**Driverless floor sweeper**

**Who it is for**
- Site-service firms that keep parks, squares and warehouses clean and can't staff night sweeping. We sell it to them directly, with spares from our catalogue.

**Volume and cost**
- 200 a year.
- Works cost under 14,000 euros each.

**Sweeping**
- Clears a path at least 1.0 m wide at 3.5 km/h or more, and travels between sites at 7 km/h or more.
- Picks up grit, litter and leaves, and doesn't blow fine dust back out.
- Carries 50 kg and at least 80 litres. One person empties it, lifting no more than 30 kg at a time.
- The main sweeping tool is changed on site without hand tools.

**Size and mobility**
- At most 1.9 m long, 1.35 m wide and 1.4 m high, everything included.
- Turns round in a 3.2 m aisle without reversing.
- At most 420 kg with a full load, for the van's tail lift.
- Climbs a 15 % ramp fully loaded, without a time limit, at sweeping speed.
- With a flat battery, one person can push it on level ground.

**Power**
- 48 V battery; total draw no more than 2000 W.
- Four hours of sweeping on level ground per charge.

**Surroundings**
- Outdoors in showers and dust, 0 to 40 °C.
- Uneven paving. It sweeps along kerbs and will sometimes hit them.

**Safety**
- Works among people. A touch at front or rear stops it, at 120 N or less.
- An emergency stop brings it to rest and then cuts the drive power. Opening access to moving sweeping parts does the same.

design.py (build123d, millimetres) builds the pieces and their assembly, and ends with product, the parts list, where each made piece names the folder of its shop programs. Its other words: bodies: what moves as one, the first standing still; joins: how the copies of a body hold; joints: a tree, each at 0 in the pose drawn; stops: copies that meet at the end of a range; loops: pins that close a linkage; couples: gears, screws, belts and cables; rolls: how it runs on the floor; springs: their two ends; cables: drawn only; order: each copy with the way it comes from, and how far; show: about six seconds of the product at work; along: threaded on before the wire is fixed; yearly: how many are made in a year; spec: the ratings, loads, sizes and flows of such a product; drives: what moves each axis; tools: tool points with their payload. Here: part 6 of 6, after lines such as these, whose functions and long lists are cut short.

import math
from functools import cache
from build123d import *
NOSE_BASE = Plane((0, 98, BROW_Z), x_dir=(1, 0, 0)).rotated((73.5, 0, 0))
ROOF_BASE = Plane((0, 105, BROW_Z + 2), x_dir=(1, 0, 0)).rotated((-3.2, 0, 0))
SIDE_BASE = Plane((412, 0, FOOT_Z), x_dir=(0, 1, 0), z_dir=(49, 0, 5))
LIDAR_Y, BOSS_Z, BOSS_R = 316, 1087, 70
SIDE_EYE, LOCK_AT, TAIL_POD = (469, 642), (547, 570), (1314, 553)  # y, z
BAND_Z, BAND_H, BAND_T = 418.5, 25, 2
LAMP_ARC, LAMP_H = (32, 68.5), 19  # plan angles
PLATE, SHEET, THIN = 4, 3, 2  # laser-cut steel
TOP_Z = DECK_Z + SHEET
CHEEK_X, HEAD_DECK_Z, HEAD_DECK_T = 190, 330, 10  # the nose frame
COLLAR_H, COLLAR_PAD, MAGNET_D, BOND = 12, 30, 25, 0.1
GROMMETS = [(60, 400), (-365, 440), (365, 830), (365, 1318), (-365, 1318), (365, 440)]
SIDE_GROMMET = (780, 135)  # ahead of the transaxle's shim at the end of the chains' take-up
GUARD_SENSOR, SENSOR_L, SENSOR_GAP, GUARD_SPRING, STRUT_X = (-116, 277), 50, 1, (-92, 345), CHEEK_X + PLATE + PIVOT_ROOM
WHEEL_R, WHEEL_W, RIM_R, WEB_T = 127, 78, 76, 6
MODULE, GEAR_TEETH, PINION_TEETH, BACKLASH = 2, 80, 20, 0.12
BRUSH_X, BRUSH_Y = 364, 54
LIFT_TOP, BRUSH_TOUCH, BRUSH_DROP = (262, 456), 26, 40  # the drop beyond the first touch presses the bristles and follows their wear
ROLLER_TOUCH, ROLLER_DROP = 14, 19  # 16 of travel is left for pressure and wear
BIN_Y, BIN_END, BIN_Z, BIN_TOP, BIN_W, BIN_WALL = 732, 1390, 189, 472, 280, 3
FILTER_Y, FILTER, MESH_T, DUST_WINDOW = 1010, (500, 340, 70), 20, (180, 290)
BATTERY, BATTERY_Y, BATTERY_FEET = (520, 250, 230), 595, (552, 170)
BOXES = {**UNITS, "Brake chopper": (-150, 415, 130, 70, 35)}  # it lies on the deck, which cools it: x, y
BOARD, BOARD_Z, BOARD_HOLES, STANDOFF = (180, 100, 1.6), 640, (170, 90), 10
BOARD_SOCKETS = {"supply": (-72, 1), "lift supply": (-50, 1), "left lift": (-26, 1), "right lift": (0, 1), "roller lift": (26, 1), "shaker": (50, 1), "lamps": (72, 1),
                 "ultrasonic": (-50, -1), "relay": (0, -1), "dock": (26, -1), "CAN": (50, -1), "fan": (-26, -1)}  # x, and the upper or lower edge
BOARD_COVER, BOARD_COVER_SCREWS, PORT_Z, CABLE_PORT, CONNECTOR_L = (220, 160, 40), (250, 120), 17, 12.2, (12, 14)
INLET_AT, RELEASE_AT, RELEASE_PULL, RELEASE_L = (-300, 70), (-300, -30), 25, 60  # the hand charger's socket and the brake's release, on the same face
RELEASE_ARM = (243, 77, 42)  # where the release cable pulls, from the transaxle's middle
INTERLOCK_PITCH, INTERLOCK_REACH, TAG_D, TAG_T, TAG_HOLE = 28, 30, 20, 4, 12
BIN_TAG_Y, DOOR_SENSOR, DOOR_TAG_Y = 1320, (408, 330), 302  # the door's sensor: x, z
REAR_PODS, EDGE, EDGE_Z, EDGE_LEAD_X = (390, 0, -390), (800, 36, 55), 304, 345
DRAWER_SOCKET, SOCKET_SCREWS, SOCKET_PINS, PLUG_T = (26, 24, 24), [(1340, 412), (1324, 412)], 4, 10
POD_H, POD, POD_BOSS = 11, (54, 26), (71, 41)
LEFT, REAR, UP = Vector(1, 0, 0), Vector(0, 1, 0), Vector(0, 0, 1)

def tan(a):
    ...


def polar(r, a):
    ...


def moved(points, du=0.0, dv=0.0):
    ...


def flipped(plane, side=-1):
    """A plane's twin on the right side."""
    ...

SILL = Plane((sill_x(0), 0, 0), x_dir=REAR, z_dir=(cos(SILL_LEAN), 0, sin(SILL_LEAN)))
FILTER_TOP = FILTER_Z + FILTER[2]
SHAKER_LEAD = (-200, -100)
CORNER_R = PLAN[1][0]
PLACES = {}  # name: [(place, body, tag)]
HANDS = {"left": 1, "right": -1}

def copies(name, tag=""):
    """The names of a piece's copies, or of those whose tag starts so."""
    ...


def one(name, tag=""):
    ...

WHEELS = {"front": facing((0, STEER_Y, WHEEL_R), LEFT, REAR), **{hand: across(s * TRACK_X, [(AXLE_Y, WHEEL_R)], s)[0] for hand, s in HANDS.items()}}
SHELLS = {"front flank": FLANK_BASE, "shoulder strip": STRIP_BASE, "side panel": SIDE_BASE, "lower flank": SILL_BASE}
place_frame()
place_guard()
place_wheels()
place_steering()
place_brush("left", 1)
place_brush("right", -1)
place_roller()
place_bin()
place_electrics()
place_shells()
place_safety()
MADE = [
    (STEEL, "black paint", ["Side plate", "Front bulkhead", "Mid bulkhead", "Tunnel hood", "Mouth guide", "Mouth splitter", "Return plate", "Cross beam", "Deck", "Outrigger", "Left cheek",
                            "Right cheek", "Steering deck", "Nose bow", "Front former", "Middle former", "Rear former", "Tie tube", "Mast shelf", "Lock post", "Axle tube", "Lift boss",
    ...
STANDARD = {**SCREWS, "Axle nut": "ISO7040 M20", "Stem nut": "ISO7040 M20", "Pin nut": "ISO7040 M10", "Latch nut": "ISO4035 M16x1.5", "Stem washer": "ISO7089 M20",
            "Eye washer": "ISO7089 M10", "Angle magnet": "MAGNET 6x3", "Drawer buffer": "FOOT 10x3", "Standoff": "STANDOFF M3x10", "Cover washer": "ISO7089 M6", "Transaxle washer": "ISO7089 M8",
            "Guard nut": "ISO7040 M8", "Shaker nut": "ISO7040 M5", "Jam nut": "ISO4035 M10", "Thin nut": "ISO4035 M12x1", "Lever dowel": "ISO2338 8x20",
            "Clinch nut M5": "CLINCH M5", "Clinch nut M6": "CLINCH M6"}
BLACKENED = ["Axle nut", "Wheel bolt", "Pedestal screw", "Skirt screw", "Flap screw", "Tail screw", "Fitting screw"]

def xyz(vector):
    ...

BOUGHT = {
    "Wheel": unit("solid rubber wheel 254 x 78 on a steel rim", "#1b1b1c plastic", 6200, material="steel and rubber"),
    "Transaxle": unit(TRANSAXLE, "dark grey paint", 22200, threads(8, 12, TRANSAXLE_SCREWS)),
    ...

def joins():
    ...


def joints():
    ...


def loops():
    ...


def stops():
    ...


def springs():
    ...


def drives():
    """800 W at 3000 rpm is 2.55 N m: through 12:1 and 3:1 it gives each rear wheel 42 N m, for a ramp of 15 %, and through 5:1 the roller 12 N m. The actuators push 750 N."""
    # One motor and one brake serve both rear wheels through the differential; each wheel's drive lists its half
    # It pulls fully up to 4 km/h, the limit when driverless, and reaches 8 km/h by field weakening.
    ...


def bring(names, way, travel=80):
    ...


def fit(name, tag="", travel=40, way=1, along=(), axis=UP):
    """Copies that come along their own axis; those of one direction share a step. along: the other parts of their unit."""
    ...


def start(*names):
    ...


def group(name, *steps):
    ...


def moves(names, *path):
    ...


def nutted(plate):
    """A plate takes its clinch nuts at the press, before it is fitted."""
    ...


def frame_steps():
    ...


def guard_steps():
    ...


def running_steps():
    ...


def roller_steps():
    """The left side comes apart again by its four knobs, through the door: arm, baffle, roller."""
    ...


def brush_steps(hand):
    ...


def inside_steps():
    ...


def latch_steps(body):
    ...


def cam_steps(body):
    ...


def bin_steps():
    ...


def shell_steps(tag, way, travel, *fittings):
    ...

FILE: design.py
def body_steps():
    def outward(name, hand):
        return bring(copies(name, hand), Vector(HANDS[hand], -1, 0).normalized())

    out = shell_steps("bumper", -REAR, 500, bring(copies("Arch lip"), -UP, 40), bring(["Centre band-1"], -REAR), *[outward(name, hand) for name in ("Corner band", "Front lamp") for hand in HANDS])
    door = group("door", start("Door-1"), bring(copies("Sill lip", "door"), -LEFT), fit("Door tag"), latch_steps("door"))
    hinges = [step for both in zip(copies("Hinge fixed leaf"), copies("Hinge door leaf")) for step in bring(list(both), -LEFT)]
    out += door + shell_steps("left lower flank", LEFT, 150, fit("Tail lamp", "left"), hinges, bring(["@door"], SILL.z_dir)) + cam_steps("door")
    out += shell_steps("right lower flank", -LEFT, 150, fit("Tail lamp", "right"), bring(copies("Sill lip", "right"), LEFT))
    out += fit("Side brush", travel=120, way=-1) + fit("Brush screw")
    out += group("nose lidar", start("Lidar cowl-1"), fit("Nose lidar"), fit("Nose lidar screw"))
    out += shell_steps("nose", NOSE_BASE.z_dir, 200, bring(["@nose lidar"], NOSE_BASE.z_dir * -1, 150), fit("Camera", "nose", way=-1), fit("Lens ring"),
                       bring(["Left nose seal-1", "Right nose seal-1"], -NOSE_BASE.z_dir))
    for hand, s in HANDS.items():
        for shell in ("shoulder strip", "front flank"):
            out += shell_steps(f"{hand} {shell}", flipped(SHELLS[shell], s).z_dir, 230)
    out += [{"put": ["Roof seal-1"], "in_place": "threaded"}] + shell_steps("roof", ROOF_BASE.z_dir, 200, fit("Antenna"))
    out += group("mast", start("Pedestal-1"), fit("Lidar base", along=["Lidar window-1"]), fit("Lidar screw")) + bring(["@mast"], UP) + fit("Pedestal screw") + bring(["Lidar cap-1"], UP)
    out += group("tail", start("Tail panel-1"), fit("Screen"), fit("Charge contacts"), fit("Speaker"), fit("Fitting screw"), fit("Stop button", travel=60), fit("Key switch", travel=60),
                 fit("Charge inlet", travel=60), fit("Release housing", travel=70, along=["Release handle-1"]), fit("Switch nut", travel=60), fit("Camera", "tail", way=-1))
    out += bring(["@tail"], REAR, 220) + fit("Tail screw")
    out += moves(["Battery-1"], UP * 4, LEFT * -800)  # it is changed the same way, through the right side panel's opening
    for hand, s in HANDS.items():
        out += moves(copies("Battery screw", hand), UP * 30, LEFT * s * 300) + nutted(one("Lock post", hand)) + moves([f"@{one('Lock post', hand)}"], UP * 4, LEFT * s * 200)
        out += moves(copies("Lock post screw", hand), UP * 130, LEFT * s * 200)
        out += shell_steps(f"{hand} side panel", flipped(SIDE_BASE, s).z_dir, 120, fit("Side camera", hand, way=-1)) + fit("Panel lock", hand, 90)
    return out


# ---------------------------------------------------------------- cables
# Each ends in a keyed plug, and fixed runs are tied to the frame and to one another; plugs and ties aren't drawn
def lead(name, at, way=-UP, tag="", k=0):
    """Where a cable leaves a copy, from a point and a direction in the piece: its body, the point and the direction."""
    place, body, _ = [row for row in PLACES[name] if row[2].startswith(tag)][k]
    point = (place * Pos(at)).position
    return body, point, (place * Pos(Vector(at) + way)).position - point


def plug(name, x, row=1):
    """A plug on a unit's upper strip, or with row -1 its lower, x from the unit's middle."""
    _, _, _, height, depth = BOXES[name]
    return lead(name, (x * (-1 if depth > 0 else 1), row * (height / 2 - 10), abs(depth) + 8), UP)


def jack(name, beside=0):
    """A connector on the board's cover."""
    return lead("Panel connector", (beside, 0, CONNECTOR_L[1]), UP, "board", list(BOARD_SOCKETS).index(name))


def battery(x):
    return lead("Battery", (x, -BATTERY[1] / 2 - 20, BATTERY[2] - 35), -REAR)


def actuator(tag):
    return lead("Actuator case", (0, 56, 30), REAR, tag)


def guard_sensor(hand):
    return lead("Guard sensor", (0, 0, -SENSOR_L), tag=hand)


def interlock(tag, end):
    return lead("Interlock sensor", (end * (INTERLOCK_PITCH / 2 + 8), INTERLOCK_REACH, 7), LEFT * end, tag)


def drawer_socket(y):
    return lead("Drawer socket", (-DRAWER_SOCKET[0] / 2, y, 16), -LEFT)


def drawer_plug(y):
    return lead("Drawer plug", (DRAWER_SOCKET[2] / 2 - 2, y, PLUG_T / 2), LEFT)


def pod(tag, k, y):
    return lead("Ultrasonic pod", (0, y, POD_H - 24.95), tag=tag, k=k)


def clip(point, body="frame"):
    """The tie from which a free loop hangs."""
    return body, Vector(point), UP


def brush_clip(s):
    """On the cheek, level with the middle of the brush motor's travel."""
    return clip((s * (CHEEK_X + 20), BRUSH_Y, 360))


def cable(d, first, *rest, finish="black rubber"):
    """From one lead over some corners to another; it leaves each straight, and bends at three and a half diameters."""
    *corners, last = rest
    stubs = [end[1] + end[2] * 4 * d for end in (first, last)]
    points = [first[1], stubs[0], *map(Vector, corners), stubs[1], last[1]]
    points = [first[1], *[b for a, b, c in zip(points, points[1:], points[2:]) if (b - a).get_angle(c - b) > 0.5], last[1]]
    through = [[first[0], xyz(first[1]), xyz(first[2])]]
    for a, b, c in zip(points, points[1:], points[2:]):
        before, after = (b - a).normalized(), (c - b).normalized()
        body, run = last[0] if c is points[-1] else first[0], 3.5 * d * tan(before.get_angle(after) / 2)
        run = min(run, (b - a).length * (0.95 if a is points[0] else 0.48), (c - b).length * (0.95 if c is points[-1] else 0.48))
        through += [[body, xyz(b - before * run), xyz(before)], [body, xyz(b + after * run), xyz(after)]]
    return {"d": d, "finish": finish, "through": through + [[last[0], xyz(last[1]), xyz(-last[2])]]}


def looped(fixed, *moving):
    """A cable that hangs in a free loop from its last tie to the points on the moving body."""
    return {**fixed, "finish": "orange plastic", "through": fixed["through"] + list(moving)}


def power_cables():
    runs = [(12, battery(60), plug("Fuse box", 10)), (12, plug("Fuse box", -26), (99, 410, 820), plug("Contactor", 11)), (12, plug("Contactor", -2), plug("Second contactor", 11)),
            (12, plug("Second contactor", -2), (-155, 426, 888), (-56, 426, 883), plug("Drive fuse box", -56)),
            (9, plug("Drive fuse box", 10), (10, 430, 883), (10, 430, 690), plug("Traction driver", -56)),
            (9, plug("Drive fuse box", -10), (-10, 430, 883), (-10, 430, 690), plug("Roller driver", 56)),
            (11, plug("Traction driver", 20), (118, 386, 505), (305, 440, 505), (305, 650, 505), (305, 750, 580), (*GROMMETS[2], 580), (*GROMMETS[2], 400), (GROMMETS[2][0], *SIDE_GROMMET),
             (270, *SIDE_GROMMET), lead("Transaxle", (180, -32, 8), LEFT)), (9, plug("Fuse box", 28), (153, 398, 820), plug("Charge contactor", -11)),
            (9, plug("Charge contactor", 2), (155, 430, 888), (250, 430, 820), (325, 430, 530), (325, 1281, 530), lead("Charge contacts", (0, 0, -12))),
            (7, plug("Drive fuse box", 56), (56, 392, 883), (100, 392, 920), (200, 392, 920), (200, 392, 610), (230, 330, 605), (230, 194, 605), lead("Steering servo", (8, 46, 165), REAR)),
            (6, plug("Fuse box", -12), plug("Converter", 5)), (6, plug("Drive fuse box", -36), (-36, 362, 883), (-70, 362, 790), plug("Brush driver", 30)),
            (5, plug("Drive fuse box", 36), (36, 760, 883), (0, 900, 770), lead("Fan housing", (0, -35, 82), -REAR)),
            (5, plug("Contactor", 0, -1), (10, 382, 740), plug("Precharge unit", 10)), (5, plug("Precharge unit", 0), (-30, 347, 760), (-30, 347, 840), plug("Drive fuse box", -24)),
            (9, plug("Traction driver", -15), (83, 430, 610), (-60, 430, 590), plug("Brake chopper", 0)),
            (7, plug("Fuse box", -2), (123, 440, 820), (300, 470, 745), (300, 1170, 745), lead("Charge inlet", (0, 0, -40)))]
    signals = [(4, battery(-60), (-40, 434, 740), (-40, 370, 760), plug("Brush driver", 46)), (4, battery(-74), (-240, 434, 690), (-240, 434, 790), lead("Key switch", (0, 0, -44))),
               (4, plug("Charge contactor", 0, -1), (153, 415, 848), (250, 420, 805), (333, 420, 540), (333, 1266, 540), (40, 1276, 555), lead("Charge contacts", (-8, 0, -12))),
               (5, lead("Release housing", (0, 0, -RELEASE_L)), (300, 1190, 560), (365, 900, 560), (365, 838.5, 540), (365, 838.5, 400), (365, SIDE_GROMMET[0], SIDE_GROMMET[1] + 8.5),
                (280, SIDE_GROMMET[0], SIDE_GROMMET[1] + 8.5), (RELEASE_ARM[0], 830, WHEEL_R + RELEASE_ARM[2]), lead("Transaxle", Vector(RELEASE_ARM) - REAR * 8, -REAR))]
    body, gland, way = lead("Roller motor", (0, 0, 170), UP)
    out = [looped(cable(11, plug("Roller driver", 8), (-20, 400, 540), (*GROMMETS[0], 540), clip((*GROMMETS[0], 450))), [body, xyz(gland), xyz(-way)])]
    feeds = [cable(7, plug("Brush driver", 0), (-110, 420, 700), (-110, 420, 570), (260, 420, 570), (260, 130, 570), (210, 54, 470), brush_clip(1)),
             cable(7, plug("Brush driver", -20), (-260, 360, 730), (-260, 360, 570), (-260, 130, 570), (-210, 54, 470), brush_clip(-1))]
    for (hand, s), feed in zip(HANDS.items(), feeds):
        x = s * (BRUSH_X - 60)
        out.append(looped(feed, *cable(7, clip((x, BRUSH_Y, 410), f"{hand} carrier"), (x, BRUSH_Y, 450), lead("Brush motor", (0, 0, 182), UP, hand))["through"]))
    return [cable(*run, finish="orange plastic") for run in runs] + [cable(*run) for run in signals] + out


def stop_cables():
    runs = [(4, plug("Safety relay", 31), (-94, 378, 820), plug("Contactor", -13)), (4, plug("Precharge unit", -10, -1), (-30, 385, 760), (-150, 385, 850), plug("Second contactor", -13)),
            (4, plug("Safety relay", 17), (-94, 358, 810), plug("Precharge unit", -10)),
            (4, plug("Safety relay", 3), (-122, 445, 820), (240, 450, 850), (240, 760, 790), lead("Stop button", (0, 0, -44))),
            (4, plug("Safety relay", 10), (-113, 400, 820), (-119, 400, 684), (138, 398, 634), plug("Traction driver", 42)),
            (5, plug("Safety relay", -18), (-143, 362, 820), (-240, 362, 800), (-240, 214, 770), (-50, 214, 756), jack("lift supply")),
            (4, plug("Safety relay", -32), (-245, 341, 820), (-240, 341, 545), (-240, 225, 540), (0, 225, 526), jack("relay")),
            (3, plug("Safety relay", -25), (-150, 351, 804), (-275, 351, 790), (-275, 351, 540), (-275, 200, 535), (-173, 200, 520), (-173, -14, 440), (-130, -64, 356), guard_sensor("right")),
            (3, plug("Safety relay", -4), (-141, 405, 796), (223, 450, 800), (258, 356, 540), (216, 210, 532), (166, 140, 480), (125, -60, 400), guard_sensor("left"))]
    rear = GROMMETS[3]
    runs += [(4, plug("Safety relay", 28, -1), (-97, 410, 770), (280, 425, 770), (*GROMMETS[5], 560), (*GROMMETS[5], 420), (420, 345, 378), interlock("door", 1)),
             (4, plug("Safety relay", 18, -1), (-107, 420, 765), (280, 440, 765), (315, 470, 550), (315, 1290, 550), (230, BIN_TAG_Y, 490), interlock("left", 1)),
             (4, interlock("left", -1), interlock("right", 1)),
             (4, plug("Safety relay", 8, -1), (-117, 430, 760), (280, 450, 760), (322, 480, 556), (322, 1290, 556), (rear[0] - 6, rear[1], 530), (rear[0] - 6, rear[1], 440), drawer_socket(5)),
             (3, drawer_plug(-6), (360, 1372, 340), lead("Rear edge", (EDGE_LEAD_X, 0, -8))),
             (4, plug("Safety relay", -2, -1), (-127, 440, 755), (280, 460, 755), (290, 1150, 755), (270, 1230, 650), lead("Release housing", (9, 0, 15 - RELEASE_L), LEFT))]
    return [cable(*run, finish="yellow plastic") for run in runs]


def pigtails():
    """Under the board's cover, from each connector to its plug on the board."""
    ends = [(lead("Panel connector", (0, 0, -CONNECTOR_L[0]), tag="board", k=k), lead("Control board", (x, edge * BOARD[1] / 2, BOARD[2] + 7), REAR * -edge)) for k, (x, edge) in enumerate(BOARD_SOCKETS.values())]
    return [{"d": 4, "finish": "black rubber", "through": [[body, xyz(point), xyz(way)] for body, point, way in both]} for both in ends]


def control_cables():
    lead_hole = moved([SHAKER_LEAD], 0, FILTER_Y)[0]
    runs = [(6, plug("Converter", -30), (80, 376, 730), plug("Control fuse box", 30)),
            (5, plug("Control fuse box", 15), (15, 385, 647), (230, 370, 730), (230, 198, 800), (140, 198, 880), plug("Computer", 88)),
            (5, plug("Control fuse box", -28), (-230, 385, 660), (-230, 340, 756), (-230, 228, 756), (-72, 228, 756), jack("supply")),
            (5, plug("Control fuse box", -12), (-12, 372, 690), (-55, 350, 780), plug("Safety relay", 24)),
            (4, jack("dock"), (26, 222, 526), (150, 222, 540), (275, 222, 540), (275, 378, 545), (240, 378, 888), plug("Charge contactor", 13)),
            (6, jack("left lift"), (-34, 166, 760), (290, 170, 740), (288, 170, 498), actuator("left")),
            (6, jack("right lift"), (8, 207, 754), (-288, 201, 746), (-292, 172, 496), actuator("right")),
            (6, jack("roller lift"), (54, 208, 766), (-251, 168, 766), (*GROMMETS[1], 530), (*GROMMETS[1], 460), actuator("roller")),
            (5, jack("shaker"), (22, 210, 752), (24, 178, 764), (-265, 182, 799), (-278, 660, 742), (*lead_hole, 695), lead("Panel connector", (0, 0, CONNECTOR_L[1]), UP, "dust")),
            (4, lead("Panel connector", (0, 0, -CONNECTOR_L[0]), tag="dust"), (*lead_hole, TOP_Z + FILTER_TOP + SHEET + 25), lead("Shaker motor", (0, -60, 25), -REAR)),
            (4, jack("fan"), (-26, 232, 518), (-255, 232, 545), (-255, 345, 545), (-255, 420, 740), (-200, 800, 745), (-70, FILTER_Y, 735), lead("Fan housing", (-35, 0, 82), -LEFT)),
            (4, plug("Computer", -79), (-228, 195, 850), (-228, 355, 850), (-200, 355, 780), plug("Safety relay", -28, -1))]
    rear = GROMMETS[3]
    runs += [(3, pod("left side panel", 0, 3), (rear[0] + 6, rear[1], 535), (rear[0] + 6, rear[1], 430), drawer_socket(-5)), (3, drawer_plug(6), (366, 1352, 410), pod("bin", 0, 2)),
             (3, pod("bin", 0, -2), (380, 1366, 438), (340, 1382, 440), (20, 1382, 440), (10, 1366, 425), pod("bin", 1, 2)),
             (3, pod("bin", 1, -2), (-10, 1366, 425), (-20, 1382, 440), (-340, 1382, 440), (-380, 1366, 438), pod("bin", 2, 0))]
    runs += [(4, jack("CAN"), (50, 235, 520), (110, 235, 430), lead("Inertial unit", (0, 8, 22), UP)),
             (4, lead("Inertial unit", (0, -8, 22), UP), (70, 227, 482), (70, 28, 482), lead("Angle sensor", (8, 0, 20), UP)),
             (4, lead("Angle sensor", (-8, 0, 20), UP), (-60, 28, 476), (-60, 190, 532), lead("Steering servo", (-8, 46, 155), REAR)),
             (4, lead("Steering servo", (-8, 46, 178), REAR), (-74, 168, 694), (-70, 156, 794), plug("Computer", -70)),
             (4, plug("Computer", -88), (-220, 202, 840), (-220, 378, 840), (-220, 378, 610), plug("Roller driver", -56)), (4, plug("Roller driver", -40), plug("Brush driver", -40)),
             (4, plug("Roller driver", 42), (-56, 358, 575), (60, 358, 575), plug("Traction driver", -38))]
    for hand, s in HANDS.items():
        front, flank, tail = [3 * (s < 0) + k for k in range(3)], f"{hand} lower flank", f"{hand} side panel"
        at = LAMP_ARC[1] - 4
        lamp = [lead("Front lamp", (*polar(CORNER_R + BAND_T + 2 * BOND, at), z), Vector(polar(-1, at)), hand) for z in (-1.4, 1.4)]
        runs += [(3, jack("ultrasonic", 2 * s), (2 * s - 50, 262, 510 + 5 * s), (2 * s - 50, 215, 505 + 5 * s), (s * 150, 200, 490), (s * 150, -100, 400), pod("bumper", front[0], 2)),
                 (3, pod("bumper", front[0], -2), pod("bumper", front[1], -2)),
                 (3, pod("bumper", front[1], 2), (s * 385, -15, 380), (s * 417, 70, 391), pod("bumper", front[2], 2)),
                 (3, pod("bumper", front[2], -2), (s * 430, 275, 385), (s * 430, 760, 398), pod(flank, 0, -2)),
                 (3, pod(flank, 0, 2), (s * 430, 1280, 398), (s * 430, 1300, 398), (s * 365, 1318, 398), (s * 365, 1318, 545), pod(tail, 0, 0)),
                 (2.5, jack("lamps", -2 * s), (72 + 4 * s, 145, 745 + 15 * s), (s * 280, 145, 745 + 15 * s), (s * 280, 100, 500), (s * 280, -10, 470), lamp[s > 0]),
                 (2.5, lamp[s < 0], (s * 415, 90, 400), (s * 412, 225, 410), (s * 435, 280, 385), (s * 430, 760, 407), (s * 430, 1280, 407), lead("Tail lamp", (-30 * s, 0, 0), tag=hand))]
    return [cable(*run) for run in runs]


def sensor_cables():
    def camera(name, d, tag, k=0):
        return lead(name, (0, 0, -d - 28), tag=tag, k=k)

    def overhead(x):
        """From the computer back through the tops of the formers."""
        return plug("Computer", x), (x, 202, 925), (x, 800, 925)

    runs = [(6, plug("Computer", 0), (0, 194, 945), (0, LIDAR_Y, 945), lead("Lidar base", (0, 0, -12))),
            (3, plug("Computer", 12), (12, 206, 960), (12, 400, 960), lead("Antenna", (0, 0, -20))), (3, *overhead(-12), (-12, 1150, 925), lead("Antenna", (0, 0, -20), k=1)),
            (4, plug("Computer", 24), (24, 130, 800), (24, 60, 692), camera("Camera", 14, "nose")), (4, plug("Computer", -24), (-24, 130, 800), (-24, 60, 660), camera("Camera", 14, "nose", 1)),
            (5, plug("Computer", -40), (-40, 130, 800), (-40, 30, 680), (-40, -20, 500), lead("Nose lidar", (0, 0, -12))),
            (4, *overhead(36), (36, 1120, 858), camera("Camera", 14, "tail")), (4, *overhead(46), (46, 1150, 800), lead("Screen", (0, 0, -10))),
            (4, *overhead(56), (56, 1190, 760), (30, 1220, 700), lead("Speaker", (0, 0, 36), UP))]
    runs += [(3, plug("Computer", x), (x, 180, 850), (s * 280, 180, 810), (s * 280, 430, 810), (s * 320, SIDE_EYE[0], 650), camera("Side camera", 8, hand))
             for (hand, s), x in zip(HANDS.items(), (72, -56))]
    return [cable(*run, finish="grey plastic") for run in runs]

product = {
    "name": "Driverless floor sweeper",
    "yearly": 200,
    "pieces": {**{name: {"folder": name.lower().replace(" ", "_"), "material": material, "finish": finish} for material, finish, names in MADE for name in names},
               **{name: {"bought": standard, **({"finish": "blackened steel"} if name in BLACKENED else {})} for name, standard in STANDARD.items()}, **BOUGHT},
    "bodies": {body: [f"{name}-{k + 1}" for name, places in PLACES.items() for k, place in enumerate(places) if place[1] == body]
               for body in dict.fromkeys(place[1] for places in PLACES.values() for place in places)},
    "joins": joins(),
    "joints": joints(),
    "loops": loops(),
    "couples": [{"follows": "pinion", "drive": "steering", "ratio": -GEAR_TEETH / PINION_TEETH, "between": ["Steering pinion-1", "Steering gear-1"]},
                {"follows": "roller rotor", "drive": "roller", "between": ["Motor pulley-1", "Roller pulley-1"], "belt": "Belt-1"},
                *[{"follows": f"{hand} output", "drive": f"{hand} wheel", "between": [one("Drive sprocket", hand), one("Wheel sprocket", hand)], "belt": one("Chain", hand)} for hand in HANDS]],
    "stops": stops(),
    "springs": springs(),
    "rolls": {"along": [0, -1, 0], "wheels": [[f"{which} wheel", one("Wheel", which)] for which in WHEELS], "driven_by": "left wheel"},  # both rear wheels drive
    "drives": drives(),
    "tools": [{"on": "Drawer floor-1", "at": [0, FILTER_Y, BIN_Z], "payload_kg": 50}],
    # 48 V, battery, switched on by the key, 50 A main fuse: two contactors in series, then the drive fuses: 30 A for the traction driver (transaxle with brake and encoder,
    #     60 A peak in the motor), 30 A for the roller driver (roller motor, 40 A peak), 15 A for the steering servo (12 A peak), 10 A for the brush driver (two brush
    #     motors, 4 A each) and 5 A for the fan (2.5 A). The board's PWM output runs the fan, and stops it while the shaker works.
    # The first contactor closes without load. The precharge unit bridges the second, fills the idle drivers (5 mF) in 0.2 s, and closes it under 3 V of difference.
    # The chopper hangs on the traction driver's terminals and holds the bus to 56 V, with or without the battery; a stop from 8 km/h is 0.9 kJ. No rail is earthed.
    # The charge contacts reach the battery over the charge contactor and a 30 A fuse. The dock feeds its coil through the pilot contacts, and the board only reads its
    #     mirror contact, so a flat battery charges with the key off. The inlet for a hand charger has a 20 A fuse of its own.
    # 24 V, 15 A, converter on the 10 A fuse, then the control fuses: 5 A for the computer (lidars, cameras, antennas, screen, speaker), 7.5 A for the control board, whose
    #     resettable fuses feed the lamps, the ultrasonic pods, the inertial unit, the angle sensor and the actuators' Hall sensors, and 3 A for the safety relay and its sensors.
    # The board switches the white lamps, the tail lamps and each side's amber turn signal apart; each side's lead has four cores of the five-pole lamp connector.
    # 24 V switched, from the safety relay: the board's bridges for the three actuators (1.3 A each) and the shaker, the contactors' coils and the brake (0.8 A).
    # The stop button, the door's sensor, either bin's sensor (drawer shut and half in place), the brake release or the board opens the safety relay. The traction driver
    #     brakes to rest; after 1 s at most the relay takes its torque off, drops both contactors and cuts the switched 24 V: every drive loses its supply and the spring
    #     brake closes. It closes again only if both mirror contacts show the contactors open. The release handle opens the brake without power, for pushing.
    # The guard's two sensors and the rear edge stop the robot in the same way. Once it stands, the relay lets it back off: the traction driver's safe direction and speed
    #     limit allow only 0.5 km/h away from the contact, for 5 s. With both pressed it stays stopped.
    # Within 1 m of anything that lidars or pods see, and in reverse, the robot keeps to 0.5 km/h: it stops in 10 mm, within the 17 that the guard has left.
    # CAN runs from the board over the inertial unit, angle sensor, servo and computer to the three drivers and the battery.
    "cables": power_cables() + stop_cables() + control_cables() + pigtails() + sensor_cables(),
    "order": frame_steps() + running_steps() + roller_steps() + brush_steps("left") + brush_steps("right") + guard_steps() + inside_steps() + bin_steps() + body_steps(),
    "show": [{"move": {"left brush lift": BRUSH_TOUCH, "right brush lift": BRUSH_TOUCH, "roller lift": ROLLER_TOUCH}, "seconds": 4.7},
             {"move": {"left wheel": 420, "left brush": 1080, "right brush": 1080, "roller": 2880, "fan": 5760}, "seconds": 3, "steady": True},
             {"move": {"steering": 60}, "seconds": 0.8}, {"move": {"steering": -60}, "seconds": 1.2},
             {"move": {"steering": 0, "left brush lift": 0, "right brush lift": 0, "roller lift": 0}, "seconds": 4.7}],
    "spec": {"grams": 320000, "size": [1200, 1630, 1220], "volts": 48, "watts": 2000},
}
